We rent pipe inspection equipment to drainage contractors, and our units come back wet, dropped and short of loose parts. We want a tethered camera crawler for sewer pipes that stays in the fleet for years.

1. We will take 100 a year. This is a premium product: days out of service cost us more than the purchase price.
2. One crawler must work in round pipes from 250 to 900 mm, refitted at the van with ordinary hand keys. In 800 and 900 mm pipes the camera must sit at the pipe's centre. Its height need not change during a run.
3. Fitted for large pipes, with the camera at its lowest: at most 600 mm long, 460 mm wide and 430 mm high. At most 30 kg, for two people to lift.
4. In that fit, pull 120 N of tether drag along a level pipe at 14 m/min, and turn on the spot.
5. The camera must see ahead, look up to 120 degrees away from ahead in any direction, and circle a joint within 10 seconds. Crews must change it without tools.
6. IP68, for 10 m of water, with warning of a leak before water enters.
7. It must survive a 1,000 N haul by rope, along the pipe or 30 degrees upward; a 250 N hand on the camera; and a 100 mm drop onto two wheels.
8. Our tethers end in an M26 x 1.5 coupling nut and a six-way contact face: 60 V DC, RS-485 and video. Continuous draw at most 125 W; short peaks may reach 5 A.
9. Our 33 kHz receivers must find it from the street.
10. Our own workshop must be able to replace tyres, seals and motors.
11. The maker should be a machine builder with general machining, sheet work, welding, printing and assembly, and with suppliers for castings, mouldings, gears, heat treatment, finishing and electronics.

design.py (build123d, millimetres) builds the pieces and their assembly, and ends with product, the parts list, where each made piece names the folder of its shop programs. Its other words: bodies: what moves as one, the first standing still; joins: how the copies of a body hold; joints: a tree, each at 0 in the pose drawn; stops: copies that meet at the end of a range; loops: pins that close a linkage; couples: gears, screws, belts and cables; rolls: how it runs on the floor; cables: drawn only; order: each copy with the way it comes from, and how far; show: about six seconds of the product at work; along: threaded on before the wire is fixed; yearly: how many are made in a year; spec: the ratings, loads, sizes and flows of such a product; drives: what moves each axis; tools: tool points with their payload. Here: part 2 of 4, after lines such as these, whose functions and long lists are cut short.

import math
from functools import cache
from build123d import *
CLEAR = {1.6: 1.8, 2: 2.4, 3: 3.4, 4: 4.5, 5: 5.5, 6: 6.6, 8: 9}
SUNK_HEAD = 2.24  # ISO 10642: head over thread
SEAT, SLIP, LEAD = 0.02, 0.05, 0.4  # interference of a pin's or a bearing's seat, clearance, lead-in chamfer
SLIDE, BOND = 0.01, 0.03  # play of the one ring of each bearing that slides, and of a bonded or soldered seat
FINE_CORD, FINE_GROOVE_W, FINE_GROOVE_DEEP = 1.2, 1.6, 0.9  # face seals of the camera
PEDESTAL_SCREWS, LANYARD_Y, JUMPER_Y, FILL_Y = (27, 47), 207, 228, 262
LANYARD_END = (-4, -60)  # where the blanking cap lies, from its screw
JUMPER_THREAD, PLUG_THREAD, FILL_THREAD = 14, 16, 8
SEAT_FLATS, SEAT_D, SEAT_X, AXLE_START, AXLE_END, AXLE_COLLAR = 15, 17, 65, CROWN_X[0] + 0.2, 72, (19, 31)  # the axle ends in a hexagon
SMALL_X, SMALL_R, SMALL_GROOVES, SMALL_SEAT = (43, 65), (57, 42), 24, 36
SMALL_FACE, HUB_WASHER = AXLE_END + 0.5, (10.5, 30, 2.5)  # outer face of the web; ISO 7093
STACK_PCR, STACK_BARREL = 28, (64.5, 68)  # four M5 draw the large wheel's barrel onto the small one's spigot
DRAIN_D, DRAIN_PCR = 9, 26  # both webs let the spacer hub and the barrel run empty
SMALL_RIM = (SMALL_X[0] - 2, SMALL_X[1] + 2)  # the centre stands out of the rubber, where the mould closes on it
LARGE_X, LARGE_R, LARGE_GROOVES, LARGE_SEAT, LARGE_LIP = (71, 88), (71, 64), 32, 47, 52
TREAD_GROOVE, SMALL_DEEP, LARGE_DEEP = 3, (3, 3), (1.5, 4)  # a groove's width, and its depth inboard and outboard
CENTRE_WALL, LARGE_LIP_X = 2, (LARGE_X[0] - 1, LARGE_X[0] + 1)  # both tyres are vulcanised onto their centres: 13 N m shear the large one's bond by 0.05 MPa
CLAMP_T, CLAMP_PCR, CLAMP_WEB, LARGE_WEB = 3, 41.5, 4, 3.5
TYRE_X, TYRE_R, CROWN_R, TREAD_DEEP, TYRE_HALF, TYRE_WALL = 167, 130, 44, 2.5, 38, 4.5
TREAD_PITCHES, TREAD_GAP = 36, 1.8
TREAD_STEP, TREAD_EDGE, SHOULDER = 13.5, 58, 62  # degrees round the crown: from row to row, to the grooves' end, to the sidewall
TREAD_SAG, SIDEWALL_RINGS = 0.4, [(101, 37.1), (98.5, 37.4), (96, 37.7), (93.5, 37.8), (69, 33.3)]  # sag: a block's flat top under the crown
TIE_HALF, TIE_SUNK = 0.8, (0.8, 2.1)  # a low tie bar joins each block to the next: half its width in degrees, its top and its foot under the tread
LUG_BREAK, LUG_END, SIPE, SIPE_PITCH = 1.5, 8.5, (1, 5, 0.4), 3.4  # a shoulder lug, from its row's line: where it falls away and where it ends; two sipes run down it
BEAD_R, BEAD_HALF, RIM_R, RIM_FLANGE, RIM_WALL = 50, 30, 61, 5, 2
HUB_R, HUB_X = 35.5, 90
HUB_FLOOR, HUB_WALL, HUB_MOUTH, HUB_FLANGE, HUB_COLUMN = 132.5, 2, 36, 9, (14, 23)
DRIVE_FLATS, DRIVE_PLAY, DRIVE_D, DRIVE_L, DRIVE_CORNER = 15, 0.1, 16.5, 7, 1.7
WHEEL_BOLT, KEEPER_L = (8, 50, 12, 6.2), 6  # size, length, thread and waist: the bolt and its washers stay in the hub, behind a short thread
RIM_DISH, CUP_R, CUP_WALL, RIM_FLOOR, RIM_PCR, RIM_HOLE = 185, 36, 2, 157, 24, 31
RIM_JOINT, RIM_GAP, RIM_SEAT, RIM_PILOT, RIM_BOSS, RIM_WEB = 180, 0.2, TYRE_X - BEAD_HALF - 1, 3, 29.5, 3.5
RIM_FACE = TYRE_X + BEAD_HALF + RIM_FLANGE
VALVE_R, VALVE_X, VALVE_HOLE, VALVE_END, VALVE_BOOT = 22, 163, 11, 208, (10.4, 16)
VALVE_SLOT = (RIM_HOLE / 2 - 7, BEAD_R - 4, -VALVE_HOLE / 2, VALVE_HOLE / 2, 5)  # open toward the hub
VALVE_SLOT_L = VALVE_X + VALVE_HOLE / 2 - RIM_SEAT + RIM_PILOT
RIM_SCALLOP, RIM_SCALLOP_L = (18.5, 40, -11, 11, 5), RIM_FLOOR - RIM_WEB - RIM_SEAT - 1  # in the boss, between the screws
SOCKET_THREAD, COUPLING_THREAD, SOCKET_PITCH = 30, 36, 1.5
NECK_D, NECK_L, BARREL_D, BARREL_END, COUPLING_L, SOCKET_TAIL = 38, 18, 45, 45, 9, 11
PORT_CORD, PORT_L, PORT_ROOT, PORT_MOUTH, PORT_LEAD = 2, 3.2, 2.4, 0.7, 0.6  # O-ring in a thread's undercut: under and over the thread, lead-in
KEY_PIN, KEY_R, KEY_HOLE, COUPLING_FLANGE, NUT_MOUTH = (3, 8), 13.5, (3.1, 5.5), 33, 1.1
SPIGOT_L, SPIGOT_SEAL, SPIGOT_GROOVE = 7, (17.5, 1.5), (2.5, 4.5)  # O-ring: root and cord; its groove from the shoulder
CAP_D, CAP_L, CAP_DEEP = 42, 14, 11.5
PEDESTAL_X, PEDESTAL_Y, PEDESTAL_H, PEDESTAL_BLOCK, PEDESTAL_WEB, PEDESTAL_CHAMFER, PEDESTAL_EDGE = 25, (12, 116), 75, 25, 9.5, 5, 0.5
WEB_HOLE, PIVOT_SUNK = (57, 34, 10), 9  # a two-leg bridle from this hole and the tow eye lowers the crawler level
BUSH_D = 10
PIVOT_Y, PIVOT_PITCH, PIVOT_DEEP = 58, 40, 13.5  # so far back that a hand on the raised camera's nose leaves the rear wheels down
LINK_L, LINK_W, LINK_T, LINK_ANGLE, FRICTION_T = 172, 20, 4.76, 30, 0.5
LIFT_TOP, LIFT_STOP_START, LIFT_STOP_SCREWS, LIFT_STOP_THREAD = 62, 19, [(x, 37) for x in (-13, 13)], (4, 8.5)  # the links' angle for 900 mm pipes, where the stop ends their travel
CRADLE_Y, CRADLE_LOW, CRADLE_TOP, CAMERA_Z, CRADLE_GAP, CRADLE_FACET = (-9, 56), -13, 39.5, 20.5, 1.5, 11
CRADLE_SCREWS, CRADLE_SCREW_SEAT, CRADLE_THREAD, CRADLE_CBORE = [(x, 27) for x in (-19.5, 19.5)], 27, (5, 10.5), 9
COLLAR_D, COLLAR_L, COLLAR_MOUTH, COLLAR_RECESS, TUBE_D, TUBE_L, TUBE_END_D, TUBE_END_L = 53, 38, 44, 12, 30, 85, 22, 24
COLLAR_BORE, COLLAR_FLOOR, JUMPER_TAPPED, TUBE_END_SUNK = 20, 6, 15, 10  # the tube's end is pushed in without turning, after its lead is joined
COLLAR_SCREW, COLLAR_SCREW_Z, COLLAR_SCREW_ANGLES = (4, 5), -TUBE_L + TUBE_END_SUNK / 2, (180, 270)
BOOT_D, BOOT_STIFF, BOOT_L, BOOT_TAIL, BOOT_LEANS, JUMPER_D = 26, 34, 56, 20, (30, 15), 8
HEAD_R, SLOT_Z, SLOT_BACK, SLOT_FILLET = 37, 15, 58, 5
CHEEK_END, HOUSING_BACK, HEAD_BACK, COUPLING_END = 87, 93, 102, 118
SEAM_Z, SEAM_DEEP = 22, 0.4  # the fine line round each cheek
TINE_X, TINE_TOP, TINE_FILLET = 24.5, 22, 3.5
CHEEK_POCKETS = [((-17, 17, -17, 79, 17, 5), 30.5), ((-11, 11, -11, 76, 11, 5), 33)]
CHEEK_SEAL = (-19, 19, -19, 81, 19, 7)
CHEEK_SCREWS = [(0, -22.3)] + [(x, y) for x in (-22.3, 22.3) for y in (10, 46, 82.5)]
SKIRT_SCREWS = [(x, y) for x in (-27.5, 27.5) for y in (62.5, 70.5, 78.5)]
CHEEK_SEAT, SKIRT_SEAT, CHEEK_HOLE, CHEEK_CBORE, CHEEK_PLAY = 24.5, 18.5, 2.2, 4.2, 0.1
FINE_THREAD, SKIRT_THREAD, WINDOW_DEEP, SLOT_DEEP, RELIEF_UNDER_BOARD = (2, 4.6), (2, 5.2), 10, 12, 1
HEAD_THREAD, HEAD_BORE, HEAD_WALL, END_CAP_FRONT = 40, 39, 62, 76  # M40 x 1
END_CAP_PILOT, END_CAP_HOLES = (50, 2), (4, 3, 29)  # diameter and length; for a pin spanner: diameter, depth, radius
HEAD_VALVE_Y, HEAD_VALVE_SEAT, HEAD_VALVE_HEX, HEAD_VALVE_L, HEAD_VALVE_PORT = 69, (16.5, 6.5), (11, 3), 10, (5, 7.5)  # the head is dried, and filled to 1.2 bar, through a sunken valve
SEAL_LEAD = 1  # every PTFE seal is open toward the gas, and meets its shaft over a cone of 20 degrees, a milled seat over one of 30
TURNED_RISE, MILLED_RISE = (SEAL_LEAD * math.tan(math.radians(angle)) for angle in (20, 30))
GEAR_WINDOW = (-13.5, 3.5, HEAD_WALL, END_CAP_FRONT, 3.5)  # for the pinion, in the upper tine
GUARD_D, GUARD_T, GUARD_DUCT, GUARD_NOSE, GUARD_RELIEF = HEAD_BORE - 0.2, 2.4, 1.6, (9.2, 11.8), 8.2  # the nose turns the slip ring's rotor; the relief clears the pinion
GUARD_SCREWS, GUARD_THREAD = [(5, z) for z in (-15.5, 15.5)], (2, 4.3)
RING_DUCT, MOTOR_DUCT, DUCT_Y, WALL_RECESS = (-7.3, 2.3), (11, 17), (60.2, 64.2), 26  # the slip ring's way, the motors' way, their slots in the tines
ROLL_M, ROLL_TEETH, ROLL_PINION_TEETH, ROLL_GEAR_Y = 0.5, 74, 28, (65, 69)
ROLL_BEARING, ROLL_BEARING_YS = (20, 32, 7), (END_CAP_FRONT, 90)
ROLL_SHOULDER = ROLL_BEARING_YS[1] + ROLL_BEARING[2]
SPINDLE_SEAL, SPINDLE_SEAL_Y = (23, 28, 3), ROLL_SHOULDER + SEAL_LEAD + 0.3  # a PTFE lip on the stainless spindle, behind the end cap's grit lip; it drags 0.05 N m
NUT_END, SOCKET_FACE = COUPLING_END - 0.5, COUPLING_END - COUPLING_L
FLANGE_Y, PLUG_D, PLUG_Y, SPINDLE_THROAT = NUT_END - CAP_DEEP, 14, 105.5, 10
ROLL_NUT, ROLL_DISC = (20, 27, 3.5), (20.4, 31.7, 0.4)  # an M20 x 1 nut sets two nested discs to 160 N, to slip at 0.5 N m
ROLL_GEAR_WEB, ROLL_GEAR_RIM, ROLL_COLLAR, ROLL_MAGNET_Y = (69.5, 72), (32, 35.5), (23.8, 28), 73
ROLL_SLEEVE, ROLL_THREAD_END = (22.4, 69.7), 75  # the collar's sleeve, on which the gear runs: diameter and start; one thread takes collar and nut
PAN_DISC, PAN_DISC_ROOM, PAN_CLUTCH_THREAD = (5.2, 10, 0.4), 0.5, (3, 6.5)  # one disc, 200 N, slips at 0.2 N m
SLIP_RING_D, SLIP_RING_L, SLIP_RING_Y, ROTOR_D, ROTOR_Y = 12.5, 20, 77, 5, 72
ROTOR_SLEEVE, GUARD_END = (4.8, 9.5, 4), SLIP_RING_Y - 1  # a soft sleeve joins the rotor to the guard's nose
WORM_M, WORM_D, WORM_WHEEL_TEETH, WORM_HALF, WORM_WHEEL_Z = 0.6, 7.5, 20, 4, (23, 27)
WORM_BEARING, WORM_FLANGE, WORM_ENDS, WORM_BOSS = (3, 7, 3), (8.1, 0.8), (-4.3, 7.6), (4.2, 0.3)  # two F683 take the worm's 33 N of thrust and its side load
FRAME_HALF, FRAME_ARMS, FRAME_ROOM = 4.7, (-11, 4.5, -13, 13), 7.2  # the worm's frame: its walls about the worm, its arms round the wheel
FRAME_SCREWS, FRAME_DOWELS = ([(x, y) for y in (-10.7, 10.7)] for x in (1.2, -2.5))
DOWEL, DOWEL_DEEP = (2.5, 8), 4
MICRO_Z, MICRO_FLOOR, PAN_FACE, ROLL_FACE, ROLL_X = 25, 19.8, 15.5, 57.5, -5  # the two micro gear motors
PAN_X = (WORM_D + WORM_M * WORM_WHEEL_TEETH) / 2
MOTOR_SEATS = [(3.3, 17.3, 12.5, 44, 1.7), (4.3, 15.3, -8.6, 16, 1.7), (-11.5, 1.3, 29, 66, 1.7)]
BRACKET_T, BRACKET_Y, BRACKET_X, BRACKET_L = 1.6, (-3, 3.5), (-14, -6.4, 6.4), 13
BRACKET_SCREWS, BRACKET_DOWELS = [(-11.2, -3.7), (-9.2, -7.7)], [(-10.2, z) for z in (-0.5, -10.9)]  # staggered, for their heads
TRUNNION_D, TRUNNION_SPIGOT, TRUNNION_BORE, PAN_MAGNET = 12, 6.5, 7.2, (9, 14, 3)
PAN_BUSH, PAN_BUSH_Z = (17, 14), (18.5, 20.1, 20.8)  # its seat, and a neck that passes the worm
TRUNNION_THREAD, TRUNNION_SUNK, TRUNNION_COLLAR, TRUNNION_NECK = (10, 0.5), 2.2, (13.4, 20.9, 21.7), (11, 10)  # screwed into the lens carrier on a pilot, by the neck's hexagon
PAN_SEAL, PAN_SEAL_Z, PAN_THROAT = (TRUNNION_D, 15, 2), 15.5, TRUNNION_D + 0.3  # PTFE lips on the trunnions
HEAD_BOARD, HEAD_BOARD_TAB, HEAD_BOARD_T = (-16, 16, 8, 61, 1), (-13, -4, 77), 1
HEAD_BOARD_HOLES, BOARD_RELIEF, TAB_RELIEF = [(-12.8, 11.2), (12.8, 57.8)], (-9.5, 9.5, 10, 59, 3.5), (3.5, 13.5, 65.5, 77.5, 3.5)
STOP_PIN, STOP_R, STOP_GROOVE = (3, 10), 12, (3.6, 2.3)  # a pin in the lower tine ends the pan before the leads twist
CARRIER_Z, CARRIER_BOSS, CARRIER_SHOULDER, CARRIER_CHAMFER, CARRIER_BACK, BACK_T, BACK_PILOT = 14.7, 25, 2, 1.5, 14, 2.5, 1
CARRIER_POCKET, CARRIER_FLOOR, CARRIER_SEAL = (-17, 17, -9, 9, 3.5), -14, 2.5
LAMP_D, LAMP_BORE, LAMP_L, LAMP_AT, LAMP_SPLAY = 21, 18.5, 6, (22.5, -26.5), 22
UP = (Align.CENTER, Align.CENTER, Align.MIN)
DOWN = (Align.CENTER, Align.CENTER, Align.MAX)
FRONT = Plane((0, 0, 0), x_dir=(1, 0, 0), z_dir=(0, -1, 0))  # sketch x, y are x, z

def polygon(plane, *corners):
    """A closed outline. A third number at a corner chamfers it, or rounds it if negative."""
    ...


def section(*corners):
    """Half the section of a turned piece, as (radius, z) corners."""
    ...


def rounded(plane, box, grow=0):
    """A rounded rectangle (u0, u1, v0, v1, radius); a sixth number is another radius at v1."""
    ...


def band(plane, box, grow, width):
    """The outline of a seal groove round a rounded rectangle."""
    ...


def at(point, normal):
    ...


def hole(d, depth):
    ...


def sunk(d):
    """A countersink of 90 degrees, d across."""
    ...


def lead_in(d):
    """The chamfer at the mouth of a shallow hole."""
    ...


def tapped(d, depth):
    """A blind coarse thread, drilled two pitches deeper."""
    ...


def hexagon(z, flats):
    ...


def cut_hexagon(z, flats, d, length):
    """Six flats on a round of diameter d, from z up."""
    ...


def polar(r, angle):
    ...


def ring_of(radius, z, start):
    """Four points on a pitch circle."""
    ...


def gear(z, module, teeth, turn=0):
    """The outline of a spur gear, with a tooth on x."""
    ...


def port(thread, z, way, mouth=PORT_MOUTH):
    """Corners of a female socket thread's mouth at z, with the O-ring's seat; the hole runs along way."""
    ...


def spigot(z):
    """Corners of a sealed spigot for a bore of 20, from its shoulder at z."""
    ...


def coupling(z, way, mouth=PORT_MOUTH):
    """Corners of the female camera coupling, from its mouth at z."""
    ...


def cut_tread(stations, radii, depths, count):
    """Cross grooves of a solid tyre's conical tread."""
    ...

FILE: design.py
def make_small_centre():
    inside, (start, end), spigot, bore = SMALL_SEAT - CENTRE_WALL, SMALL_RIM, STACK_BARREL[0] / 2 - SLIP, SEAT_FLATS / 2 - 0.1
    with BuildPart() as centre:
        revolve(section((bore, SEAT_X, 1), (inside, SEAT_X, -2), (inside, start, LEAD), (SMALL_SEAT, start), (SMALL_SEAT, end), (spigot, end), (spigot, SMALL_FACE, 0.6),
                        (bore, SMALL_FACE)), Axis.Z)
        extrude(hexagon(SEAT_X, SEAT_FLATS), SMALL_FACE - SEAT_X, dir=(0, 0, 1), mode=Mode.SUBTRACT)
        for radius, angle, d in ((STACK_PCR, 45, 5), (DRAIN_PCR, 0, DRAIN_D)):
            with Locations(*ring_of(radius, SMALL_FACE, angle)):
                hole(d, SMALL_FACE - SEAT_X)
    return centre.part


def make_small_tyre():
    with BuildPart() as tyre:
        revolve(section((SMALL_SEAT, SMALL_X[0]), (SMALL_R[0], SMALL_X[0]), (SMALL_R[1], SMALL_X[1], -1), (SMALL_SEAT, SMALL_X[1])), Axis.Z)
        cut_tread(SMALL_X, SMALL_R, SMALL_DEEP, SMALL_GROOVES)
    return tyre.part


def large_centre_blank():
    """Half the section of the large wheel centre as turned, before the hollow round its barrel is milled."""
    (lip, shoulder), (bore, barrel), bolt = LARGE_LIP_X, (d / 2 for d in STACK_BARREL), WHEEL_BOLT[0] / 2
    start, web, end = SMALL_RIM[1], HUB_X - LARGE_WEB, HUB_X + DRIVE_L
    return section((bolt, web), (bore, web, -1), (bore, start, 0.3), (barrel, start), (barrel, lip), (LARGE_LIP, lip, 0.8), (LARGE_LIP, shoulder),
                   (LARGE_SEAT, shoulder), (LARGE_SEAT, HUB_X), (DRIVE_D / 2, HUB_X), (DRIVE_D / 2, end, 1.2), (bolt, end))


def make_large_centre():
    """Its barrel is piloted on the small centre, and its hexagon drives the spacer hub."""
    with BuildPart() as centre:
        revolve(large_centre_blank(), Axis.Z)
        with BuildSketch(Plane.XY.offset(LARGE_LIP_X[0])):
            Circle(LARGE_SEAT - CENTRE_WALL)
            Circle(STACK_BARREL[1] / 2, mode=Mode.SUBTRACT)
        extrude(amount=HUB_X - CLAMP_WEB - LARGE_LIP_X[0], mode=Mode.SUBTRACT)
        cut_hexagon(HUB_X, DRIVE_FLATS - DRIVE_PLAY, DRIVE_D, DRIVE_L)
        with Locations(*ring_of(CLAMP_PCR, HUB_X, 0)):
            hole(4, CLAMP_WEB)
        for radius, angle, d in ((STACK_PCR, 45, CLEAR[5]), (DRAIN_PCR, 0, DRAIN_D)):
            with Locations(*ring_of(radius, HUB_X, angle)):
                hole(d, LARGE_WEB)
    return centre.part


def make_large_tyre():
    with BuildPart() as tyre:
        revolve(section((LARGE_SEAT, LARGE_LIP_X[1]), (LARGE_LIP, LARGE_LIP_X[1]), (LARGE_LIP, LARGE_X[0]), (LARGE_R[0], LARGE_X[0]), (LARGE_R[1], LARGE_X[1], -1),
                        (LARGE_LIP, HUB_X + 0.3), (LARGE_SEAT, HUB_X + 0.3)), Axis.Z)  # the clamp ring squeezes it 0.3, and keeps the bond's edge from peeling
        cut_tread(LARGE_X, LARGE_R, LARGE_DEEP, LARGE_GROOVES)
    return tyre.part


def make_clamp_ring():
    with BuildPart() as ring:
        revolve(section((HUB_R + 0.3, HUB_X), (LARGE_LIP - 0.5, HUB_X), (LARGE_LIP - 0.5, HUB_X + CLAMP_T, 1.5), (HUB_R + 0.3, HUB_X + CLAMP_T, LEAD)), Axis.Z)
        with Locations((0, 0, HUB_X + CLAMP_T)), PolarLocations(CLAMP_PCR, 4):
            hole(CLEAR[4], CLAMP_T)
            sunk(4 * SUNK_HEAD)
    return ring.part


def drive_socket():
    corner = DRIVE_FLATS / 2 / math.cos(math.pi / 6)
    return polygon(Plane.XY.offset(HUB_X), *[(*polar(corner, i * math.pi / 3), -DRIVE_CORNER) for i in range(6)])


def hub_blank():
    """Half the section of the spacer hub as turned."""
    bead, bore, bolt, keeper = TYRE_X - BEAD_HALF, HUB_COLUMN[0] / 2, WHEEL_BOLT[0] / 2, HUB_FLOOR - KEEPER_L
    back = bead - RIM_FLANGE
    return section((bore, HUB_X, 1.6), (HUB_R, HUB_X, LEAD), (HUB_R, back - 1.5), (HUB_R + 2, back - 1.5, -1), (HUB_R + 2, back), (RIM_R, back, -3), (RIM_R, bead, -1.5),
                   (BEAD_R, bead), (BEAD_R, RIM_JOINT, 0.6), (BEAD_R - RIM_WALL, RIM_JOINT, LEAD), (BEAD_R - RIM_WALL, RIM_SEAT, -1), (HUB_MOUTH / 2, RIM_SEAT, 0.6),
                   (HUB_MOUTH / 2, HUB_FLOOR), (bolt, HUB_FLOOR), (bolt, keeper), (bore, keeper))


def make_spacer_hub():
    with BuildPart() as hub:
        revolve(hub_blank(), Axis.Z)
        with BuildSketch(Plane.XY.offset(HUB_X)):
            Circle(HUB_R - HUB_WALL)
            Circle(HUB_COLUMN[1] / 2, mode=Mode.SUBTRACT)
        extrude(amount=RIM_SEAT - HUB_FLANGE - HUB_X, mode=Mode.SUBTRACT)
        extrude(drive_socket(), DRIVE_L + 0.5, dir=(0, 0, 1), mode=Mode.SUBTRACT)
        with Locations((0, 0, RIM_SEAT)), PolarLocations(RIM_PCR, 4, 45):
            hole(6, HUB_FLANGE)
        with Locations((BEAD_R, 0, VALVE_X - VALVE_HOLE / 2)):
            Box(4 * RIM_WALL, VALVE_HOLE, RIM_JOINT, align=UP, mode=Mode.SUBTRACT)  # the valve's way
    return hub.part


def rim_scallops():
    return [rounded(Plane.XY.offset(RIM_SEAT).rotated((0, 0, angle)), RIM_SCALLOP) for angle in (90, 180, 270)]


def rim_blank():
    """Half the section of the rim as turned."""
    bead, pilot, under, web = TYRE_X + BEAD_HALF, HUB_MOUTH / 2 - SLIP, RIM_JOINT + RIM_GAP, RIM_FLOOR - RIM_WEB
    return section((RIM_HOLE / 2, RIM_SEAT - RIM_PILOT), (pilot, RIM_SEAT - RIM_PILOT, 0.6), (pilot, RIM_SEAT), (RIM_BOSS, RIM_SEAT, LEAD), (RIM_BOSS, web, -1),
                   (CUP_R + CUP_WALL, web, LEAD), (CUP_R + CUP_WALL, under, -1), (BEAD_R, under, 0.6), (BEAD_R, bead), (RIM_R, bead, -1.5), (RIM_R, RIM_FACE, -1.5),
                   (53.5, RIM_FACE, 0.6), (52.5, bead + 2.5, -1), (47.5, bead + 2.5, 0.6), (47, bead - 4), (45.5, bead - 4, 0.6), (45, RIM_DISH, -1),
                   (CUP_R, RIM_DISH, LEAD), (CUP_R, RIM_FLOOR, -1), (RIM_HOLE / 2, RIM_FLOOR, LEAD))


def make_rim():
    """The wheel's outer half, screwed down on the spacer hub's flange through the boss under its cup."""
    with BuildPart() as rim:
        revolve(rim_blank(), Axis.Z)
        with Locations((0, 0, RIM_FLOOR)), PolarLocations(RIM_PCR, 4, 45):
            hole(CLEAR[6], RIM_FLOOR - RIM_SEAT)
        extrude(rounded(Plane.XY.offset(RIM_SEAT - RIM_PILOT), VALVE_SLOT), VALVE_SLOT_L, dir=(0, 0, 1), mode=Mode.SUBTRACT)
        for scallop in rim_scallops():
            extrude(scallop, RIM_SCALLOP_L, dir=(0, 0, 1), mode=Mode.SUBTRACT)
    return rim.part


def on_crown(below, angle):
    """Radius and z of a point of the tyre's section, so far below the tread and so many degrees from the crown."""
    r, z = polar(CROWN_R - below, math.radians(angle))
    return TYRE_R - CROWN_R + r, z


def casing(below, shoulder, bulge, bead, seat):
    """A closed section of the tyre, out to a surface so far below the tread."""
    with BuildSketch(Plane.XZ) as sketch:
        with BuildLine():
            ThreePointArc(on_crown(below, -shoulder), on_crown(below, 0), on_crown(below, shoulder))
            for side in (1, -1):
                ThreePointArc(on_crown(below, side * shoulder), (TYRE_R - CROWN_R, side * bulge), (RIM_R + 0.5, side * bead))
            Polyline((RIM_R + 0.5, bead), (seat, bead), (seat, -bead), (RIM_R + 0.5, -bead))
        make_face()
    return sketch.sketch


def make_tyre():
    half, across = 180 / TREAD_PITCHES, CROWN_R * math.radians(TREAD_STEP) - TREAD_GAP
    with BuildPart() as blocks:
        for row in range(-4, 5):
            r, z = on_crown(TREAD_SAG, row * TREAD_STEP)
            along, out, (nr, nz) = math.pi * r / TREAD_PITCHES - TREAD_GAP, math.copysign(1, row), polar(1, math.radians(row * TREAD_STEP))
            top = Plane(Rot(0, 0, row % 2 * half) * Plane((r, 0, z), x_dir=(0, 1, 0), z_dir=(nr, 0, nz)).location)
            if abs(row) < 4:
                extrude(polygon(top, (0, across), (-along, 0), (0, -across), (along, 0)), TREAD_DEEP + 2, dir=-top.z_dir)
            else:  # shoulder lugs, which fall away to the sidewall
                slope = Plane(top.from_local_coords((0, out * LUG_BREAK, 0)), x_dir=top.x_dir, z_dir=top.z_dir + top.y_dir * out * 0.42)
                with BuildPart(mode=Mode.ADD):
                    extrude(polygon(top, (0, -out * across), (along - 1, -out), (along - 2, out * LUG_END), (2 - along, out * LUG_END), (1 - along, -out)), TREAD_DEEP + 3.5, dir=-top.z_dir)
                    split(bisect_by=slope, keep=Keep.BOTTOM)
                    with Locations(slope), Locations(*[(side * SIPE_PITCH / 2, out * (SIPE[1] / 2 + 1)) for side in (1, -1)]):
                        Box(*SIPE, align=DOWN, mode=Mode.SUBTRACT)
    ties = [on_crown(below, TREAD_STEP * (row + 0.5) + side * TIE_HALF) for row in range(-4, 4) for side in (-1, 1) for below in TIE_SUNK[::side]]
    under = [on_crown(TREAD_DEEP + 1, TREAD_EDGE * (1 - i / 4)) for i in range(9)]
    with BuildPart() as sector:  # one pitch of the tread, from its half
        revolve(casing(TREAD_DEEP, SHOULDER, TYRE_HALF, BEAD_HALF, BEAD_R), Axis.Z, half)
        revolve(casing(TREAD_DEEP + TYRE_WALL, SHOULDER, TYRE_HALF - TYRE_WALL, BEAD_HALF - TYRE_WALL, BEAD_R - 1), Axis.Z, half, mode=Mode.SUBTRACT)
        with BuildSketch(Plane.XZ):
            with Locations(*[(r, side * z) for side in (1, -1) for r, z in SIDEWALL_RINGS]):
                RegularPolygon(0.9, 4)
        revolve(axis=Axis.Z, revolution_arc=half)
        extrude(polygon(Plane.XZ.rotated((0, 0, half / 2)), on_crown(TIE_SUNK[1], -TREAD_EDGE), *ties, on_crown(TIE_SUNK[1], TREAD_EDGE), *under), across, both=True)
        add(blocks.part)
        revolve(rounded(Plane.XZ, (BEAD_R, TYRE_R, -TYRE_HALF, TYRE_HALF, 0), 5), Axis.Z, half, mode=Mode.INTERSECT)
        mirror(about=Plane.XZ)
    first, *others = [place * sector.solid() for place in PolarLocations(0, TREAD_PITCHES)]
    with BuildPart() as tyre:
        add(first.fuse(*others, glue=True))
    return tyre.part


def make_inner_tube():
    with BuildPart() as tube:
        for inset, mode in ((0.1, Mode.ADD), (1.3, Mode.SUBTRACT)):
            wall = TYRE_WALL + inset
            revolve(casing(TREAD_DEEP + wall, SHOULDER, TYRE_HALF - wall, BEAD_HALF - wall, BEAD_R + inset), Axis.Z, mode=mode)
        with Locations(at((BEAD_R + 1, 0, VALVE_X - TYRE_X), (1, 0, 0))):
            Cylinder(VALVE_BOOT[0] / 2, VALVE_BOOT[1], align=DOWN)
            with Locations((0, 0, 1)):
                hole(7, VALVE_BOOT[1] + 1)
    return tube.part


def make_valve():
    with BuildPart() as valve:
        with BuildLine() as path:
            FilletPolyline((BEAD_R + 1, 0, VALVE_X), (VALVE_R, 0, VALVE_X), (VALVE_R, 0, VALVE_END - 4), radius=6)
        with BuildSketch(Plane.YZ.offset(BEAD_R + 1)):
            with Locations((0, VALVE_X)):
                Circle(3.5)
        sweep(path=path.line)
    return valve.part


def make_valve_cap():
    with BuildPart() as cap:
        revolve(section((0, 0), (2.5, 0), (4.8, -3), (4.8, -14), (3.5, -14), (3.5, -4), (0, -4)), Axis.Z)
        with Locations((0, 0, -3.5)), PolarLocations(5, 12):
            Box(1, 0.9, 11, align=DOWN, mode=Mode.SUBTRACT)
    return cap.part


# ---- Elevator
PIVOT_YS = (PIVOT_Y, PIVOT_Y + PIVOT_PITCH)
PIVOT_H = PEDESTAL_H - PEDESTAL_BLOCK / 2


def pedestal_section(y):
    x, c, neck = PEDESTAL_X, PEDESTAL_CHAMFER, PEDESTAL_H - PEDESTAL_BLOCK
    half = [(x, 0, c), (x, PEDESTAL_BLOCK, c), (PEDESTAL_WEB, PEDESTAL_BLOCK, 0), (PEDESTAL_WEB, neck, 0), (x, neck, c), (x, PEDESTAL_H, c)]
    return polygon(FRONT.offset(-y), *half, *[(-u, v, size) for u, v, size in half[::-1]])


def make_pedestal():
    with BuildPart() as pedestal:
        extrude(pedestal_section(PEDESTAL_Y[0]), PEDESTAL_Y[1] - PEDESTAL_Y[0], dir=(0, 1, 0))
        chamfer(pedestal.faces().filter_by(Axis.Y).edges(), PEDESTAL_EDGE)
        with Locations(*[at((side * PEDESTAL_X, y, z), (side, 0, 0)) for side in (1, -1) for y in PIVOT_YS for z in (PEDESTAL_BLOCK / 2, PIVOT_H)]):
            tapped(8, PIVOT_DEEP)
            sunk(PIVOT_SUNK)
        with Locations(at((PEDESTAL_WEB, *WEB_HOLE[:2]), (1, 0, 0))):
            hole(WEB_HOLE[2], 2 * PEDESTAL_WEB)
        with Locations(*[at((side * PEDESTAL_WEB, *WEB_HOLE[:2]), (side, 0, 0)) for side in (1, -1)]):
            sunk(WEB_HOLE[2] + 2)
        with Locations(*[(0, y, PEDESTAL_H) for y in PEDESTAL_SCREWS]):
            hole(CLEAR[6], PEDESTAL_H)
        with Locations(*[(x, y, PEDESTAL_H) for x, y in LIFT_STOP_SCREWS]):
            tapped(*LIFT_STOP_THREAD)
    return pedestal.part


def make_lift_stop():
    """A plate on the pedestal, whose rear edge meets the front links at their highest setting."""
    half, angle = PEDESTAL_X + FRICTION_T + LINK_T, math.radians(LIFT_TOP)
    edge = PIVOT_Y + (PEDESTAL_BLOCK * math.cos(angle) - LINK_W) / 2 / math.sin(angle)
    with BuildPart() as stop:
        extrude(rounded(Plane.XY, (-half, half, LIFT_STOP_START, edge, 0)), LINK_T, dir=(0, 0, 1))
        with Locations(*[(0, y, LINK_T) for y in PEDESTAL_SCREWS]):
            hole(CLEAR[6], LINK_T)
        with Locations(*[(x, y, LINK_T) for x, y in LIFT_STOP_SCREWS]):
            hole(CLEAR[4], LINK_T)
            sunk(4 * SUNK_HEAD)
    return stop.part


def make_link():
    with BuildPart() as link:
        with BuildSketch():
            SlotCenterPoint((LINK_L / 2, 0), (0, 0), LINK_W - 0.02)
            with Locations((0, 0), (LINK_L, 0)):
                Circle(BUSH_D / 2, mode=Mode.SUBTRACT)
        extrude(amount=LINK_T)
    return link.part


def cradle_half(z0, z1, low, high):
    """A block of the split clamp, chamfered low and high."""
    x, length = PEDESTAL_X, CRADLE_Y[1] - CRADLE_Y[0]
    extrude(polygon(FRONT.offset(-CRADLE_Y[0]), (-x, z0, low), (x, z0, low), (x, z1, high), (-x, z1, high)), length, dir=(0, 1, 0))
    with Locations(at((0, CRADLE_Y[1], CAMERA_Z), (0, 1, 0))):
        hole(TUBE_D, length)


def make_cradle():
    with BuildPart() as cradle:
        cradle_half(CRADLE_LOW, CAMERA_Z - CRADLE_GAP / 2, 3, 0)
        with Locations(*[at((side * PEDESTAL_X, y, 0), (side, 0, 0)) for side in (1, -1) for y in (0, PIVOT_PITCH)]):
            tapped(8, PIVOT_DEEP)
            sunk(PIVOT_SUNK)
        with Locations(*[(x, y, CAMERA_Z - CRADLE_GAP / 2) for x, y in CRADLE_SCREWS]):
            tapped(*CRADLE_THREAD)
    return cradle.part


def make_cradle_cap():
    with BuildPart() as cap:
        cradle_half(CAMERA_Z + CRADLE_GAP / 2, CRADLE_TOP, 0, CRADLE_FACET)
        with Locations(*[(x, y, CRADLE_TOP) for x, y in CRADLE_SCREWS]):
            hole(CLEAR[5], CRADLE_TOP - CAMERA_Z)
            hole(CRADLE_CBORE, CRADLE_TOP - CRADLE_SCREW_SEAT)
    return cap.part


def make_socket_collar():
    seat, step = COLLAR_L - COLLAR_RECESS, TUBE_END_SUNK - TUBE_L
    with BuildPart() as collar:
        revolve(section((TUBE_END_D / 2, -TUBE_L, LEAD), (TUBE_D / 2, -TUBE_L, 1), (TUBE_D / 2, 0), (COLLAR_D / 2, 0, 1),
                        (COLLAR_D / 2, COLLAR_L, 2.5), (COLLAR_MOUTH / 2, COLLAR_L, 0.6), (COLLAR_MOUTH / 2, seat), *port(SOCKET_THREAD, seat, -1),
                        (SOCKET_THREAD / 2, seat - SOCKET_TAIL - 2), ((SOCKET_THREAD - SOCKET_PITCH) / 2, seat - SOCKET_TAIL - 2), ((SOCKET_THREAD - SOCKET_PITCH) / 2, COLLAR_FLOOR),
                        (COLLAR_BORE / 2, COLLAR_FLOOR), (COLLAR_BORE / 2, step, LEAD), (TUBE_END_D / 2, step)), Axis.Z)
        with Locations(*collar_screws()):
            hole(*COLLAR_SCREW)
    return collar.part


def collar_screws():
    return [Rot(0, 0, angle) * at((TUBE_D / 2, 0, COLLAR_SCREW_Z), (1, 0, 0)) for angle in COLLAR_SCREW_ANGLES]


def make_collar_end():
    r, end, step, bore = (TUBE_END_D - SLIP) / 2, -TUBE_L - TUBE_END_L, TUBE_END_SUNK - TUBE_L, (JUMPER_THREAD - SOCKET_PITCH) / 2
    root, half = TUBE_D / 2 - COLLAR_SCREW[1], COLLAR_SCREW[0] / 2 + 0.1  # the set screws' groove
    with BuildPart() as plug:
        revolve(section((JUMPER_THREAD / 2, end), (r, end, LEAD), (r, COLLAR_SCREW_Z - half), (root, COLLAR_SCREW_Z - half), (root, COLLAR_SCREW_Z + half), (r, COLLAR_SCREW_Z + half),
                        (r, step), *spigot(step), (bore, step + SPIGOT_L), (bore, end + JUMPER_TAPPED), (JUMPER_THREAD / 2, end + JUMPER_TAPPED)), Axis.Z)
    return plug.part


def make_jumper_socket():
    with BuildPart() as socket:
        revolve(section((0, -12), (JUMPER_THREAD / 2, -12, 0.8), (JUMPER_THREAD / 2, 0), (10, 0), (10, 3), (PLUG_THREAD / 2, 3), (PLUG_THREAD / 2, 18, 0.8), (0, 18)), Axis.Z)
    return socket.part


def boot_places(lean):
    """Where a plug's soft sleeve ends and where the jumper leaves its tail, which leans by so many degrees toward x."""
    sleeve = Pos(0, 0, BOOT_STIFF) * Rot(0, lean / 4, 0) * Pos(0, 0, BOOT_L - BOOT_STIFF) * Rot(0, lean / 4, 0)
    return sleeve, sleeve * Rot(0, lean / 2, 0) * Pos(0, 0, BOOT_TAIL)


def boot(lean):
    r, (sleeve, tail) = BOOT_D / 2 - 0.6, boot_places(lean)
    ribs = [corner for z in range(14, BOOT_STIFF, 4) for corner in ((r, z - 1), (r + 1.1, z), (r, z + 1))]
    with BuildPart() as plug:
        revolve(section((10.1, 0), (r, 0, 0.6), *ribs, (r, BOOT_STIFF), (0, BOOT_STIFF), (0, 18), (PLUG_THREAD / 2, 18), (PLUG_THREAD / 2, 3), (10.1, 3)), Axis.Z)
        for place, radius in ((Pos(0, 0, BOOT_STIFF), r), (sleeve * Pos(0, 0, -1.5), r - 0.3), (sleeve, r - 1.8)):
            with BuildSketch(Plane(place)):
                Circle(radius)
        loft(ruled=True)
        with Locations(tail):
            Cone(9.8, 6, BOOT_TAIL + 4, align=DOWN)
    return plug.part


def make_deck_plug():
    return boot(BOOT_LEANS[0])


def make_cradle_plug():
    return boot(BOOT_LEANS[1])


def make_blanking_cap():
    """The deck socket's cap on its wire lanyard, whose eye is at the origin."""
    r, bore = 9.5, PLUG_THREAD / 2
    top, start = Vector(*LANYARD_END, r), Vector(0, -3.4, 0.9)
    ribs = [corner for k in range(6) for corner in ((r, 4 * k + 1), (r, 4 * k + 3), (r - 0.6, 4 * k + 3.5), (r - 0.6, 4 * k + 4.5))]
    way = top + Vector(0, 2, 0) - start
    with BuildPart() as cap:
        add(at(top, (0, -1, 0)) * revolve(section((0, -3), (2, -3), (2, 0), (r - 0.6, 0), *ribs, (r - 0.6, 27), (bore, 27), (bore, 4), (0, 4)), Axis.Z, mode=Mode.PRIVATE))
        Cylinder(4, 1, align=UP)
        with Locations(at(start, way)):
            Cylinder(0.8, way.length, align=UP)
            with Locations((0, 0, 18), (0, 0, 44)):
                Cylinder(1.5, 9)  # ferrules
        with Locations((0, 0, 1)):
            hole(3.2, 1)
            Cylinder(2.9, 3, align=UP, mode=Mode.SUBTRACT)
    return cap.part

# ---- Camera
def head_section():
    """Half the section of the head's outside: a cylinder with a round nose."""
    return polygon(Plane.XY, (0, -HEAD_R), (HEAD_R, -HEAD_R, -HEAD_R), (HEAD_R, CHEEK_END - CHEEK_PLAY), (0, CHEEK_END - CHEEK_PLAY))


def tine(z, grow=0, flare=TINE_X + TINE_FILLET + 1, back=CHEEK_END + 1):
    """A tine of the fork seen from above, with its fillets into the rear ring."""
    x, end = TINE_X + grow, CHEEK_END - grow
    return polygon(Plane.XY.offset(z), (-x, -x, -x), (x, -x, -x), (x, end, grow - TINE_FILLET), (flare, end), (flare, back), (-flare, back), (-flare, end), (-x, end, grow - TINE_FILLET))


def fork_blank():
    """Half the section of the fork housing as turned."""
    pilot, step, mouth = END_CAP_PILOT[0] / 2, HOUSING_BACK - END_CAP_PILOT[1] - 0.2, (HEAD_THREAD + PORT_MOUTH) / 2
    return polygon(Plane.XY, (0, -TINE_X), (HEAD_R, -TINE_X), (HEAD_R, HOUSING_BACK, 0.3), (pilot, HOUSING_BACK, 0.3), (pilot, step), (mouth, step, LEAD), (mouth, step - 2.5),
                   (HEAD_THREAD / 2, step - 2.5), (HEAD_THREAD / 2, END_CAP_FRONT), (HEAD_BORE / 2, END_CAP_FRONT), (HEAD_BORE / 2, HEAD_WALL), (WALL_RECESS / 2, HEAD_WALL),
                   (WALL_RECESS / 2, DUCT_Y[0]), (0, DUCT_Y[0]))


PAN_MOTOR = Location(Plane((PAN_X, PAN_FACE, MICRO_Z), x_dir=(1, 0, 0), z_dir=(0, -1, 0)))
ROLL_MOTOR = Location(Plane((ROLL_X, ROLL_FACE, MICRO_Z), x_dir=(-1, 0, 0), z_dir=(0, 1, 0)))


def bracket_holes(holes, *motors):
    return [tuple((motor * Pos(x, 0, z)).position)[:2] for motor in motors for x, z in holes]


def bracket_screws():
    return bracket_holes(BRACKET_SCREWS, PAN_MOTOR, ROLL_MOTOR)


def tine_dowels():
    """They set both meshes. The pan motor has none: its bracket is tightened where the worm's bearings hold its shaft."""
    return FRAME_DOWELS + bracket_holes(BRACKET_DOWELS, ROLL_MOTOR)


def tine_screws(side):
    """The upper tine carries the motors' brackets, the lower one the board."""
    return CHEEK_SCREWS + (bracket_screws() + FRAME_SCREWS if side > 0 else [(-x, y) for x, y in HEAD_BOARD_HOLES])


def lead_slots(side):
    """The motors' leads pass both tines, the slip ring's only the lower one."""
    return [(*duct, *DUCT_Y, 1.7) for duct in ([MOTOR_DUCT] if side > 0 else [MOTOR_DUCT, RING_DUCT])]


def make_fork_housing():
    out, flare, seal = HEAD_R + 1, TINE_X + TINE_FILLET + 1, (PAN_SEAL[1] - SEAT) / 2
    with BuildPart() as relief:  # what the cheek covers and the slot take away
        extrude(polygon(Plane.YZ, (-out, -out), (CHEEK_END, -out), (CHEEK_END, -SLOT_Z), (SLOT_BACK, -SLOT_Z), (SLOT_BACK, SLOT_Z), (CHEEK_END, SLOT_Z), (CHEEK_END, out), (-out, out)), out, both=True)
        extrude(tine(0), TINE_TOP, both=True, mode=Mode.SUBTRACT)
        extrude(rounded(Plane.YZ, (-out - SLOT_FILLET, SLOT_BACK, -SLOT_Z, SLOT_Z, SLOT_FILLET)), flare, both=True)  # round corners
    with BuildPart() as fork:
        revolve(fork_blank(), Axis.Y)
        add(relief.part, mode=Mode.SUBTRACT)
        for side in (1, -1):
            face, inward, outward = Plane.XY.offset(side * TINE_TOP), (0, 0, -side), (0, 0, side)
            extrude(band(face, CHEEK_SEAL, 0, FINE_GROOVE_W), FINE_GROOVE_DEEP, dir=inward, mode=Mode.SUBTRACT)
            for slot in lead_slots(side):
                extrude(rounded(face, slot), SLOT_DEEP, dir=inward, mode=Mode.SUBTRACT)
            with Locations(at((0, 0, side * TINE_TOP), outward)):
                hole(PAN_BUSH[0], TINE_TOP - PAN_BUSH_Z[0])
                hole(PAN_SEAL[1] - SEAT, TINE_TOP - PAN_SEAL_Z)
                hole(PAN_THROAT, TINE_TOP - SLOT_Z)
                lead_in(PAN_BUSH[0])
            with Locations(at((0, 0, side * PAN_BUSH_Z[0]), outward)):
                Cone(seal, seal + MILLED_RISE, SEAL_LEAD, align=DOWN, mode=Mode.SUBTRACT)
            with Locations(*[at((x, y, side * TINE_TOP), outward) for x, y in tine_screws(side)]):
                tapped(*FINE_THREAD)
            with Locations(*[at((x, y, side * SLOT_Z), outward) for x, y in SKIRT_SCREWS]):
                tapped(*SKIRT_THREAD)
        for seat in MOTOR_SEATS:
            extrude(rounded(Plane.XY.offset(TINE_TOP), seat), TINE_TOP - MICRO_FLOOR, dir=(0, 0, -1), mode=Mode.SUBTRACT)
        extrude(rounded(Plane.XY.offset(TINE_TOP), GEAR_WINDOW), WINDOW_DEEP, dir=(0, 0, -1), mode=Mode.SUBTRACT)
        for relief in (BOARD_RELIEF, TAB_RELIEF):
            extrude(rounded(Plane.XY.offset(-TINE_TOP), relief), RELIEF_UNDER_BOARD, dir=(0, 0, 1), mode=Mode.SUBTRACT)
        with Locations(*[at((x, HEAD_WALL, z), (0, 1, 0)) for x, z in GUARD_SCREWS]):
            tapped(*GUARD_THREAD)
        with Locations(at((0, -STOP_R, -TINE_TOP), (0, 0, -1))):
            hole(STOP_PIN[0] - SEAT, TINE_TOP - SLOT_Z)
        with Locations(*[(x, y, TINE_TOP) for x, y in tine_dowels()]):
            hole(DOWEL[0] - SEAT, DOWEL_DEEP)
            hole(DOWEL[0] - 0.1, DOWEL_DEEP + 0.8)
        with Locations(at((-HEAD_R, HEAD_VALVE_Y, 0), (-1, 0, 0))):
            hole(*HEAD_VALVE_SEAT)
            hole(FILL_THREAD, HEAD_R - HEAD_BORE / 2 + 1)
    return fork.part


def seam(z):
    r = math.sqrt(HEAD_R ** 2 - SEAM_Z ** 2) - SEAM_DEEP
    return rounded(Plane.XY.offset(z), (-r, r, -r, CHEEK_END + 1, r, 0))


def make_cheek_cover():
    with BuildPart() as cover:
        revolve(head_section(), Axis.Y)
        split(bisect_by=Plane.XY.offset(SLOT_Z))
        with BuildSketch(Plane.XY.offset(SEAM_Z)):
            Rectangle(3 * HEAD_R, 3 * CHEEK_END)
            add(seam(0), mode=Mode.SUBTRACT)
        extrude(amount=1, mode=Mode.SUBTRACT)
        extrude(tine(SLOT_Z, CHEEK_PLAY), TINE_TOP - SLOT_Z, dir=(0, 0, 1), mode=Mode.SUBTRACT)
        for pocket, top in CHEEK_POCKETS:
            extrude(rounded(Plane.XY.offset(TINE_TOP), pocket), top - TINE_TOP, dir=(0, 0, 1), mode=Mode.SUBTRACT)
        for screws, seat in ((CHEEK_SCREWS, CHEEK_SEAT), (SKIRT_SCREWS, SKIRT_SEAT)):
            with Locations(*[(x, y, HEAD_R) for x, y in screws]):
                hole(CHEEK_HOLE, HEAD_R)
                hole(CHEEK_CBORE, HEAD_R - seat)
    return cover.part


def make_end_cap():
    bore, seal, lip, pilot = (ROLL_BEARING[1] - SEAT) / 2, (SPINDLE_SEAL[1] - SEAT) / 2, SPINDLE_SEAL[0] / 2 + 0.15, (END_CAP_PILOT[0] - BOND) / 2
    ring, step, root, floor = ROLL_BEARING_YS[1], HOUSING_BACK - END_CAP_PILOT[1], HEAD_THREAD / 2 - 0.8, SPINDLE_SEAL_Y + SPINDLE_SEAL[2]
    with BuildPart() as cap:
        revolve(section((bore, END_CAP_FRONT, 0.3), (HEAD_THREAD / 2, END_CAP_FRONT, 0.8), (HEAD_THREAD / 2, step - 2.5), (root, step - 2.5), (root, step), (pilot, step, 0.3),
                        (pilot, HOUSING_BACK), (HEAD_R, HOUSING_BACK, 0.3), (HEAD_R, HEAD_BACK, 1.5), (lip, HEAD_BACK), (lip, floor), (seal, floor), (seal, ROLL_SHOULDER + SEAL_LEAD),
                        (seal + TURNED_RISE, ROLL_SHOULDER), (bore, ROLL_SHOULDER), (bore, ring), (bore + 0.85, ring), (bore + 0.85, ring - 1.3), (bore, ring - 1.3)), Axis.Z)
        with Locations((0, 0, HEAD_BACK)), PolarLocations(END_CAP_HOLES[2], 2):
            hole(*END_CAP_HOLES[:2])
    return cap.part


def make_camera_spindle():
    journal, land, flange, crest = (ROLL_BEARING[0] - SLIDE) / 2, SPINDLE_SEAL[0] / 2, COUPLING_FLANGE / 2, (ROLL_NUT[0] - SLIP) / 2  # the bearings pass over the nut's thread
    stop = SLIP_RING_Y + SLIP_RING_L
    with BuildPart() as spindle:
        revolve(section((SLIP_RING_D / 2, ROLL_GEAR_Y[0], 0.3), (crest, ROLL_GEAR_Y[0], 0.6), (crest, ROLL_THREAD_END), (journal, ROLL_THREAD_END + 0.2), (journal, ROLL_SHOULDER),
                        (land - TURNED_RISE, ROLL_SHOULDER), (land, ROLL_SHOULDER + SEAL_LEAD), (land, FLANGE_Y, -0.4), (flange, FLANGE_Y, 0.3), (flange, SOCKET_FACE, 0.3), *spigot(SOCKET_FACE),
                        (PLUG_D / 2, SOCKET_FACE + SPIGOT_L, 0.3), (PLUG_D / 2, PLUG_Y), (SPINDLE_THROAT / 2, PLUG_Y), (SPINDLE_THROAT / 2, stop), (SLIP_RING_D / 2, stop)), Axis.Z)
        with Locations((0, -KEY_R, SOCKET_FACE)):
            hole(KEY_PIN[0] - SEAT, SOCKET_FACE - FLANGE_Y)
    return spindle.part


def make_coupling_nut():
    """Captive between the head and the spindle's flange; as it is undone it draws the plug."""
    bore, front = SPINDLE_SEAL[0] / 2 + 0.25, HEAD_BACK + 1
    with BuildPart() as nut:
        revolve(section((bore, front), (CAP_D / 2, front, 1), (CAP_D / 2, NUT_END, 0.5), *coupling(NUT_END, -1, NUT_MOUTH), (bore, FLANGE_Y, LEAD)), Axis.Z)
    return nut.part


def make_roll_spacer():  # between the bearings' inner rings
    bore, r, start = (ROLL_BEARING[0] + SLIP) / 2, ROLL_COLLAR[0] / 2, ROLL_BEARING_YS[0] + ROLL_BEARING[2]
    with BuildPart() as spacer:
        revolve(section((bore, start), (r, start), (r, ROLL_BEARING_YS[1], 0.3), (bore, ROLL_BEARING_YS[1], LEAD)), Axis.Z)
    return spacer.part


def guard_blank():
    """Half the section of the lead guard as turned."""
    bore, nose, back = GUARD_NOSE[0] / 2, GUARD_NOSE[1] / 2, HEAD_WALL + GUARD_T
    return polygon(Plane.XY, (bore, HEAD_WALL), (GUARD_D / 2, HEAD_WALL, LEAD), (GUARD_D / 2, back), (nose, back), (nose, GUARD_END, LEAD), (bore, GUARD_END, LEAD))


def guard_ducts():
    wall, out = FRONT.offset(-HEAD_WALL), GUARD_D / 2 + 4
    return [rounded(wall, (*RING_DUCT, -out, GUARD_NOSE[0] / 2 + 1, 3.5)), rounded(wall, (MOTOR_DUCT[0], out, -out, out, 3.5))]


def make_lead_guard():
    back = HEAD_WALL + GUARD_T
    with BuildPart() as guard:
        revolve(guard_blank(), Axis.Y)
        for duct in guard_ducts():
            extrude(duct, GUARD_DUCT, dir=(0, 1, 0), mode=Mode.SUBTRACT)
        with Locations(at((ROLL_X, back, MICRO_Z), (0, 1, 0))):
            hole(2 * GUARD_RELIEF, GUARD_T)
        with Locations(*[at((x, back, z), (0, 1, 0)) for x, z in GUARD_SCREWS]):
            hole(CLEAR[2], GUARD_T)
            sunk(2 * SUNK_HEAD)
    return guard.part


def make_roll_collar():  # screwed onto the spindle: holds the head's bearings, and is the clutch's fixed face
    bore, sleeve, hub, flange = (d / 2 for d in (ROLL_NUT[0], ROLL_SLEEVE[0], *ROLL_COLLAR))
    start, relief = ROLL_SLEEVE[1], ROLL_THREAD_END - 0.5
    with BuildPart() as collar:
        revolve(section((bore, start), (sleeve, start, 0.2), (sleeve, ROLL_GEAR_WEB[1]), (flange, ROLL_GEAR_WEB[1]), (flange, ROLL_MAGNET_Y), (hub, ROLL_MAGNET_Y),
                        (hub, ROLL_BEARING_YS[0], 0.3), (bore + 0.25, ROLL_BEARING_YS[0]), (bore + 0.25, relief), (bore, relief)), Axis.Z)
        with Locations((0, 0, ROLL_GEAR_WEB[1])), PolarLocations(ROLL_NUT[1] / 2, 4):
            Box(3, 3, ROLL_MAGNET_Y - ROLL_GEAR_WEB[1], align=UP, mode=Mode.SUBTRACT)  # for the clutch nut's spanner
    return collar.part


def make_roll_gear():
    with BuildPart() as wheel:
        extrude(gear(ROLL_GEAR_Y[0], ROLL_M, ROLL_TEETH), ROLL_GEAR_Y[1] - ROLL_GEAR_Y[0], dir=(0, 0, 1))
        revolve(section((0, ROLL_GEAR_Y[1]), (ROLL_GEAR_RIM[1] / 2, ROLL_GEAR_Y[1]), (ROLL_GEAR_RIM[1] / 2, ROLL_GEAR_WEB[1], LEAD), (0, ROLL_GEAR_WEB[1])), Axis.Z)
        with Locations(at((0, 0, ROLL_GEAR_Y[0]), (0, 0, -1))):
            hole(ROLL_GEAR_RIM[0], ROLL_GEAR_WEB[0] - ROLL_GEAR_Y[0])
        with Locations((0, 0, ROLL_GEAR_WEB[1])):
            hole(ROLL_SLEEVE[0] + SLIP, ROLL_GEAR_WEB[1] - ROLL_GEAR_Y[0])
            sunk(ROLL_SLEEVE[0] + 2 * LEAD)
    return wheel.part


ROLL_PINION_Z = (2.5, ROLL_GEAR_Y[0] - 0.5 - ROLL_FACE, ROLL_GEAR_Y[1] + 0.5 - ROLL_FACE)  # hub, teeth, end
MICRO_SHAFT, MICRO_FLAT, MICRO_BORE, MICRO_HUB = 3, 1, 3.02, 5.7
SET_SCREW, SET_SCREW_ZS = (2, 2), (PAN_FACE - 5.7, 4.4)  # in the hubs of worm and pinion, on the shaft's flat, from the motor's face
MICRO_SHAFT_LS = (25, 10)  # the pan motor's runs through both of the worm's bearings


def set_screw_hole(z):
    with Locations(at((0, MICRO_HUB / 2, z), (0, 1, 0))):
        hole(SET_SCREW[0], MICRO_HUB / 2)


def make_roll_pinion():
    with BuildPart() as pinion:
        extrude(gear(ROLL_PINION_Z[1], ROLL_M, ROLL_PINION_TEETH), ROLL_PINION_Z[2] - ROLL_PINION_Z[1], dir=(0, 0, 1))
        revolve(section((0, ROLL_PINION_Z[0]), (MICRO_HUB / 2, ROLL_PINION_Z[0], 0.2), (MICRO_HUB / 2, ROLL_PINION_Z[1]), (0, ROLL_PINION_Z[1])), Axis.Z)
        with Locations((0, 0, ROLL_PINION_Z[2])):
            hole(MICRO_BORE, ROLL_PINION_Z[2])
        set_screw_hole(SET_SCREW_ZS[1])
    return pinion.part


WORM_LEAD = math.pi * WORM_M
WORM_ROOT, WORM_TIP, WORM_FLAT = WORM_D / 2 - 1.25 * WORM_M, WORM_D / 2 + WORM_M, 0.4  # flat: the groove's floor
WORM_HELIX = math.degrees(math.atan(WORM_M / WORM_D))


def worm_blank(spare=0):
    """Its z runs against the head's y. The boss at each end bears on a bearing's inner ring."""
    bore, boss, front, back = MICRO_BORE / 2, WORM_BOSS[0] / 2, spare - WORM_ENDS[0], -WORM_ENDS[1]
    return section((bore, back), (boss, back), (boss, back + WORM_BOSS[1]), (MICRO_HUB / 2, back + WORM_BOSS[1]), (MICRO_HUB / 2, -WORM_HALF), (WORM_TIP, -WORM_HALF),
                   (WORM_TIP, WORM_HALF), (boss, WORM_HALF), (boss, front), (bore, front))


def make_worm():  # single start, right hand
    over = WORM_TIP + 0.1
    wide = WORM_FLAT / 2 + (over - WORM_ROOT) * math.tan(math.radians(20))
    with BuildPart() as groove:
        sweep(section((WORM_ROOT, -WORM_FLAT / 2), (over, -wide), (over, wide), (WORM_ROOT, WORM_FLAT / 2)), Edge.make_helix(WORM_LEAD, WORM_LEAD, WORM_ROOT), is_frenet=True)
    with BuildPart() as worm:
        revolve(worm_blank(), Axis.Z)
        for turn in range(-3, 3):
            with Locations((0, 0, turn * WORM_LEAD)):
                add(groove.part, mode=Mode.SUBTRACT)
        set_screw_hole(SET_SCREW_ZS[0] - PAN_FACE)
    return worm.part


def make_worm_wheel():  # helical, right hand
    twist = math.degrees((WORM_WHEEL_Z[1] - WORM_WHEEL_Z[0]) * math.tan(math.radians(WORM_HELIX)) / (WORM_M * WORM_WHEEL_TEETH))
    with BuildPart() as wheel:
        loft([gear(WORM_WHEEL_Z[0], WORM_M, WORM_WHEEL_TEETH, -twist), gear(WORM_WHEEL_Z[1], WORM_M, WORM_WHEEL_TEETH, twist)], ruled=True)
        with Locations((0, 0, WORM_WHEEL_Z[1])):
            hole(TRUNNION_SPIGOT, WORM_WHEEL_Z[1])
    return wheel.part


WORM_BEARING_YS = (WORM_ENDS[0] - SLIP, WORM_ENDS[1])  # their flanges' faces


def frame_outline(z):
    """The frame from above: a wall for each bearing, and arms that join them round the wheel."""
    (x0, x1, y0, y1), end, room = FRAME_ARMS, PAN_X + FRAME_HALF, FRAME_ROOM
    front, back = [(y + way * WORM_FLANGE[1], y + way * WORM_BEARING[2]) for y, way in zip(WORM_BEARING_YS, (-1, 1))]
    neck, side = PAN_X - FRAME_HALF, PAN_X + BRACKET_X[1]
    return polygon(Plane.XY.offset(z), (end, front[1]), (x1, front[1], -1.7), (x1, y0, -2), (x0, y0, -8), (x0, y1, -8), (side, y1), (side, back[1], -1.7), (end, back[1]), (end, back[0]),
                   (-room, back[0], -7), (-room, -room, -7), (neck - room - front[0], -room, -1.7), (neck, front[0]), (end, front[0]))


def make_worm_frame():
    arms, left = MICRO_Z - TINE_TOP, PAN_X - FRAME_HALF
    with BuildPart() as frame:
        extrude(frame_outline(MICRO_Z), FRAME_HALF, both=True)
        for z, align in ((MICRO_Z + arms, Align.MIN), (TINE_TOP, Align.MAX)):
            with Locations((left, 0, z)):
                Box(HEAD_R, HEAD_R, FRAME_HALF, align=(Align.MAX, Align.CENTER, align), mode=Mode.SUBTRACT)
        with Locations(at((PAN_X, FRAME_ARMS[3], MICRO_Z), (0, 1, 0))):
            hole(WORM_BEARING[1] - SEAT / 2, FRAME_ARMS[3] - FRAME_ARMS[2])
        for places, d in ((FRAME_SCREWS, CLEAR[2]), (FRAME_DOWELS, DOWEL[0] + SEAT)):
            with Locations(*[(x, y, MICRO_Z + arms) for x, y in places]):
                hole(d, 2 * arms)
    return frame.part


TRUNNION_FOOT, TRUNNION_SEAT = CARRIER_POCKET[3], CARRIER_Z - TRUNNION_SUNK


def make_pan_bush():  # both are bonded in on one arbor, which keeps them in line
    bore, r, neck, (start, step, end) = (TRUNNION_D + SLIP) / 2, (PAN_BUSH[0] - BOND) / 2, PAN_BUSH[1] / 2, PAN_BUSH_Z
    with BuildPart() as bush:
        revolve(section((bore, start, 0.2), (r, start, 0.3), (r, step), (neck, step), (neck, end), (bore, end)), Axis.Z)
    return bush.part


def trunnion(bore, spigot, *top):
    """Thread, journal, collar and neck with its hexagon, and the corners of the spigot above them."""
    crest, r, neck, (collar, under, over) = TRUNNION_THREAD[0] / 2, (TRUNNION_D - SLIDE) / 2, TRUNNION_NECK[0] / 2, TRUNNION_COLLAR
    root, relief = crest - 0.7 * TRUNNION_THREAD[1], TRUNNION_SEAT - 0.8
    revolve(section((bore / 2, TRUNNION_FOOT, 0.3 if bore else 0), (crest, TRUNNION_FOOT, 0.3), (crest, relief), (root, relief), (root, TRUNNION_SEAT), (r - TURNED_RISE, TRUNNION_SEAT),
                    (r, TRUNNION_SEAT + SEAL_LEAD), (r, under), (collar / 2, under), (collar / 2, over, 0.3), (neck, over), (neck, WORM_WHEEL_Z[0]), (spigot, WORM_WHEEL_Z[0]), *top), Axis.Z)
    cut_hexagon(over, TRUNNION_NECK[1], TRUNNION_NECK[0], WORM_WHEEL_Z[0] - over)


def make_lower_trunnion():  # hollow for the camera's lead
    spigot, end = (PAN_MAGNET[0] - SLIP) / 2, WORM_WHEEL_Z[1]
    with BuildPart() as pivot:
        trunnion(TRUNNION_BORE, spigot, (spigot, end, 0.3), (TRUNNION_BORE / 2, end, 0.3))
    return pivot.part


def make_upper_trunnion():  # carries the worm wheel and its clutch
    spigot, step, end, guide = (TRUNNION_SPIGOT - SLIP) / 2, WORM_WHEEL_Z[1] - 0.3, WORM_WHEEL_Z[1] + PAN_DISC_ROOM, PAN_DISC[0] / 2 - 0.1
    with BuildPart() as pivot:
        trunnion(0, spigot, (spigot, step, 0.3), (guide, step), (guide, end), (0, end))
        with Locations((0, 0, end)):
            tapped(*PAN_CLUTCH_THREAD)
    return pivot.part


MICRO_SCREWS, MICRO_PILOT = [(-4.5, 0), (4.5, 0)], 4.02


def make_motor_bracket():
    with BuildPart() as bracket:
        for x, z in ((BRACKET_X[2], 0), (BRACKET_X[1], -BRACKET_L)):
            extrude(rounded(Plane.XY.offset(z), (BRACKET_X[0], x, *BRACKET_Y, 0)), BRACKET_T - z, dir=(0, 0, 1))
        with Locations((0, 0, BRACKET_T)):
            hole(MICRO_PILOT, BRACKET_T)
            with Locations(*MICRO_SCREWS):
                hole(CLEAR[1.6], BRACKET_T)
        for places, d in ((BRACKET_SCREWS, CLEAR[2]), (BRACKET_DOWELS, DOWEL[0] + SEAT)):
            with Locations(*[at((x, BRACKET_Y[1], z), (0, 1, 0)) for x, z in places]):
                hole(d, BRACKET_Y[1] - BRACKET_Y[0])
    return bracket.part


def make_micro_motor():  # N20, with its open 12 x 10 gearbox
    width, height, gears, can = 12, 10, 9, 15
    with BuildPart() as motor:
        Box(width, height, 1.5, align=DOWN)
        with Locations((0, 0, 1 - gears)):
            Box(width, height, 1, align=DOWN)
        with Locations(*[(side * (width / 2 - 1.1), side * (1.1 - height / 2), -0.5) for side in (1, -1)]):
            Cylinder(1, gears - 1, align=DOWN)  # posts between the plates
        with Locations((-1.8, -1.8, 0.8 - gears)):
            Cylinder(2.9, 3.2, align=UP)  # a middle gear
        Cylinder(2, 0.8, align=UP)
        Cylinder(MICRO_SHAFT / 2 + 0.03, 4, mode=Mode.SUBTRACT)
        with Locations(*MICRO_SCREWS):
            hole(1.6, 2)
        with BuildSketch(Plane.XY.offset(-gears)):
            Circle(width / 2)
            Rectangle(width + 1, height, mode=Mode.INTERSECT)
        extrude(amount=-can)
        with Locations((0, 0, -gears - can)):
            Cylinder(2.5, 1, align=DOWN)
            with Locations((-4, 0), (4, 0)):
                Box(0.4, 1.8, 3, align=DOWN)  # terminals
    return motor.part


def make_micro_motor_shaft(length):
    with BuildPart() as shaft:
        with BuildSketch(Plane.XY.offset(-4.5)):
            Circle(3.3)
            with PolarLocations(3.5, 22):
                Rectangle(0.9, 0.5)  # teeth of the last gear
        extrude(amount=2.8)
        with Locations((0, 0, -4.5)):
            Cylinder(MICRO_SHAFT / 2, length + 4.5, align=UP)
        with Locations((0, MICRO_FLAT + MICRO_SHAFT / 2, 1)):
            Box(MICRO_SHAFT, MICRO_SHAFT, length, align=UP, mode=Mode.SUBTRACT)
    return shaft.part


def head_board_outline():
    (x0, x1, y0, y1, r), (t0, t1, t2) = HEAD_BOARD, HEAD_BOARD_TAB
    return [(x, y, -r) for x, y in ((x0, y0), (x1, y0), (x1, y1), (t1, y1), (t1, t2), (t0, t2), (t0, y1), (x0, y1))]


def make_head_board():
    with BuildPart() as board:
        extrude(polygon(Plane.XY, *head_board_outline()), HEAD_BOARD_T, dir=(0, 0, 1))
        with Locations(*[(x, y, HEAD_BOARD_T) for x, y in HEAD_BOARD_HOLES]):
            hole(2.2, HEAD_BOARD_T)
    return board.part


LAMPS = [at((side * LAMP_AT[0], LAMP_AT[1], 0), (side * math.sin(math.radians(LAMP_SPLAY)), -math.cos(math.radians(LAMP_SPLAY)), 0)) for side in (1, -1)]
LAMP_WIRE, LAMP_WAY = 3, 17  # a lamp's wire hole and its depth
CARRIER_OUTLINE = (-CARRIER_BOSS, CARRIER_BOSS, -CARRIER_Z, CARRIER_Z, 2)
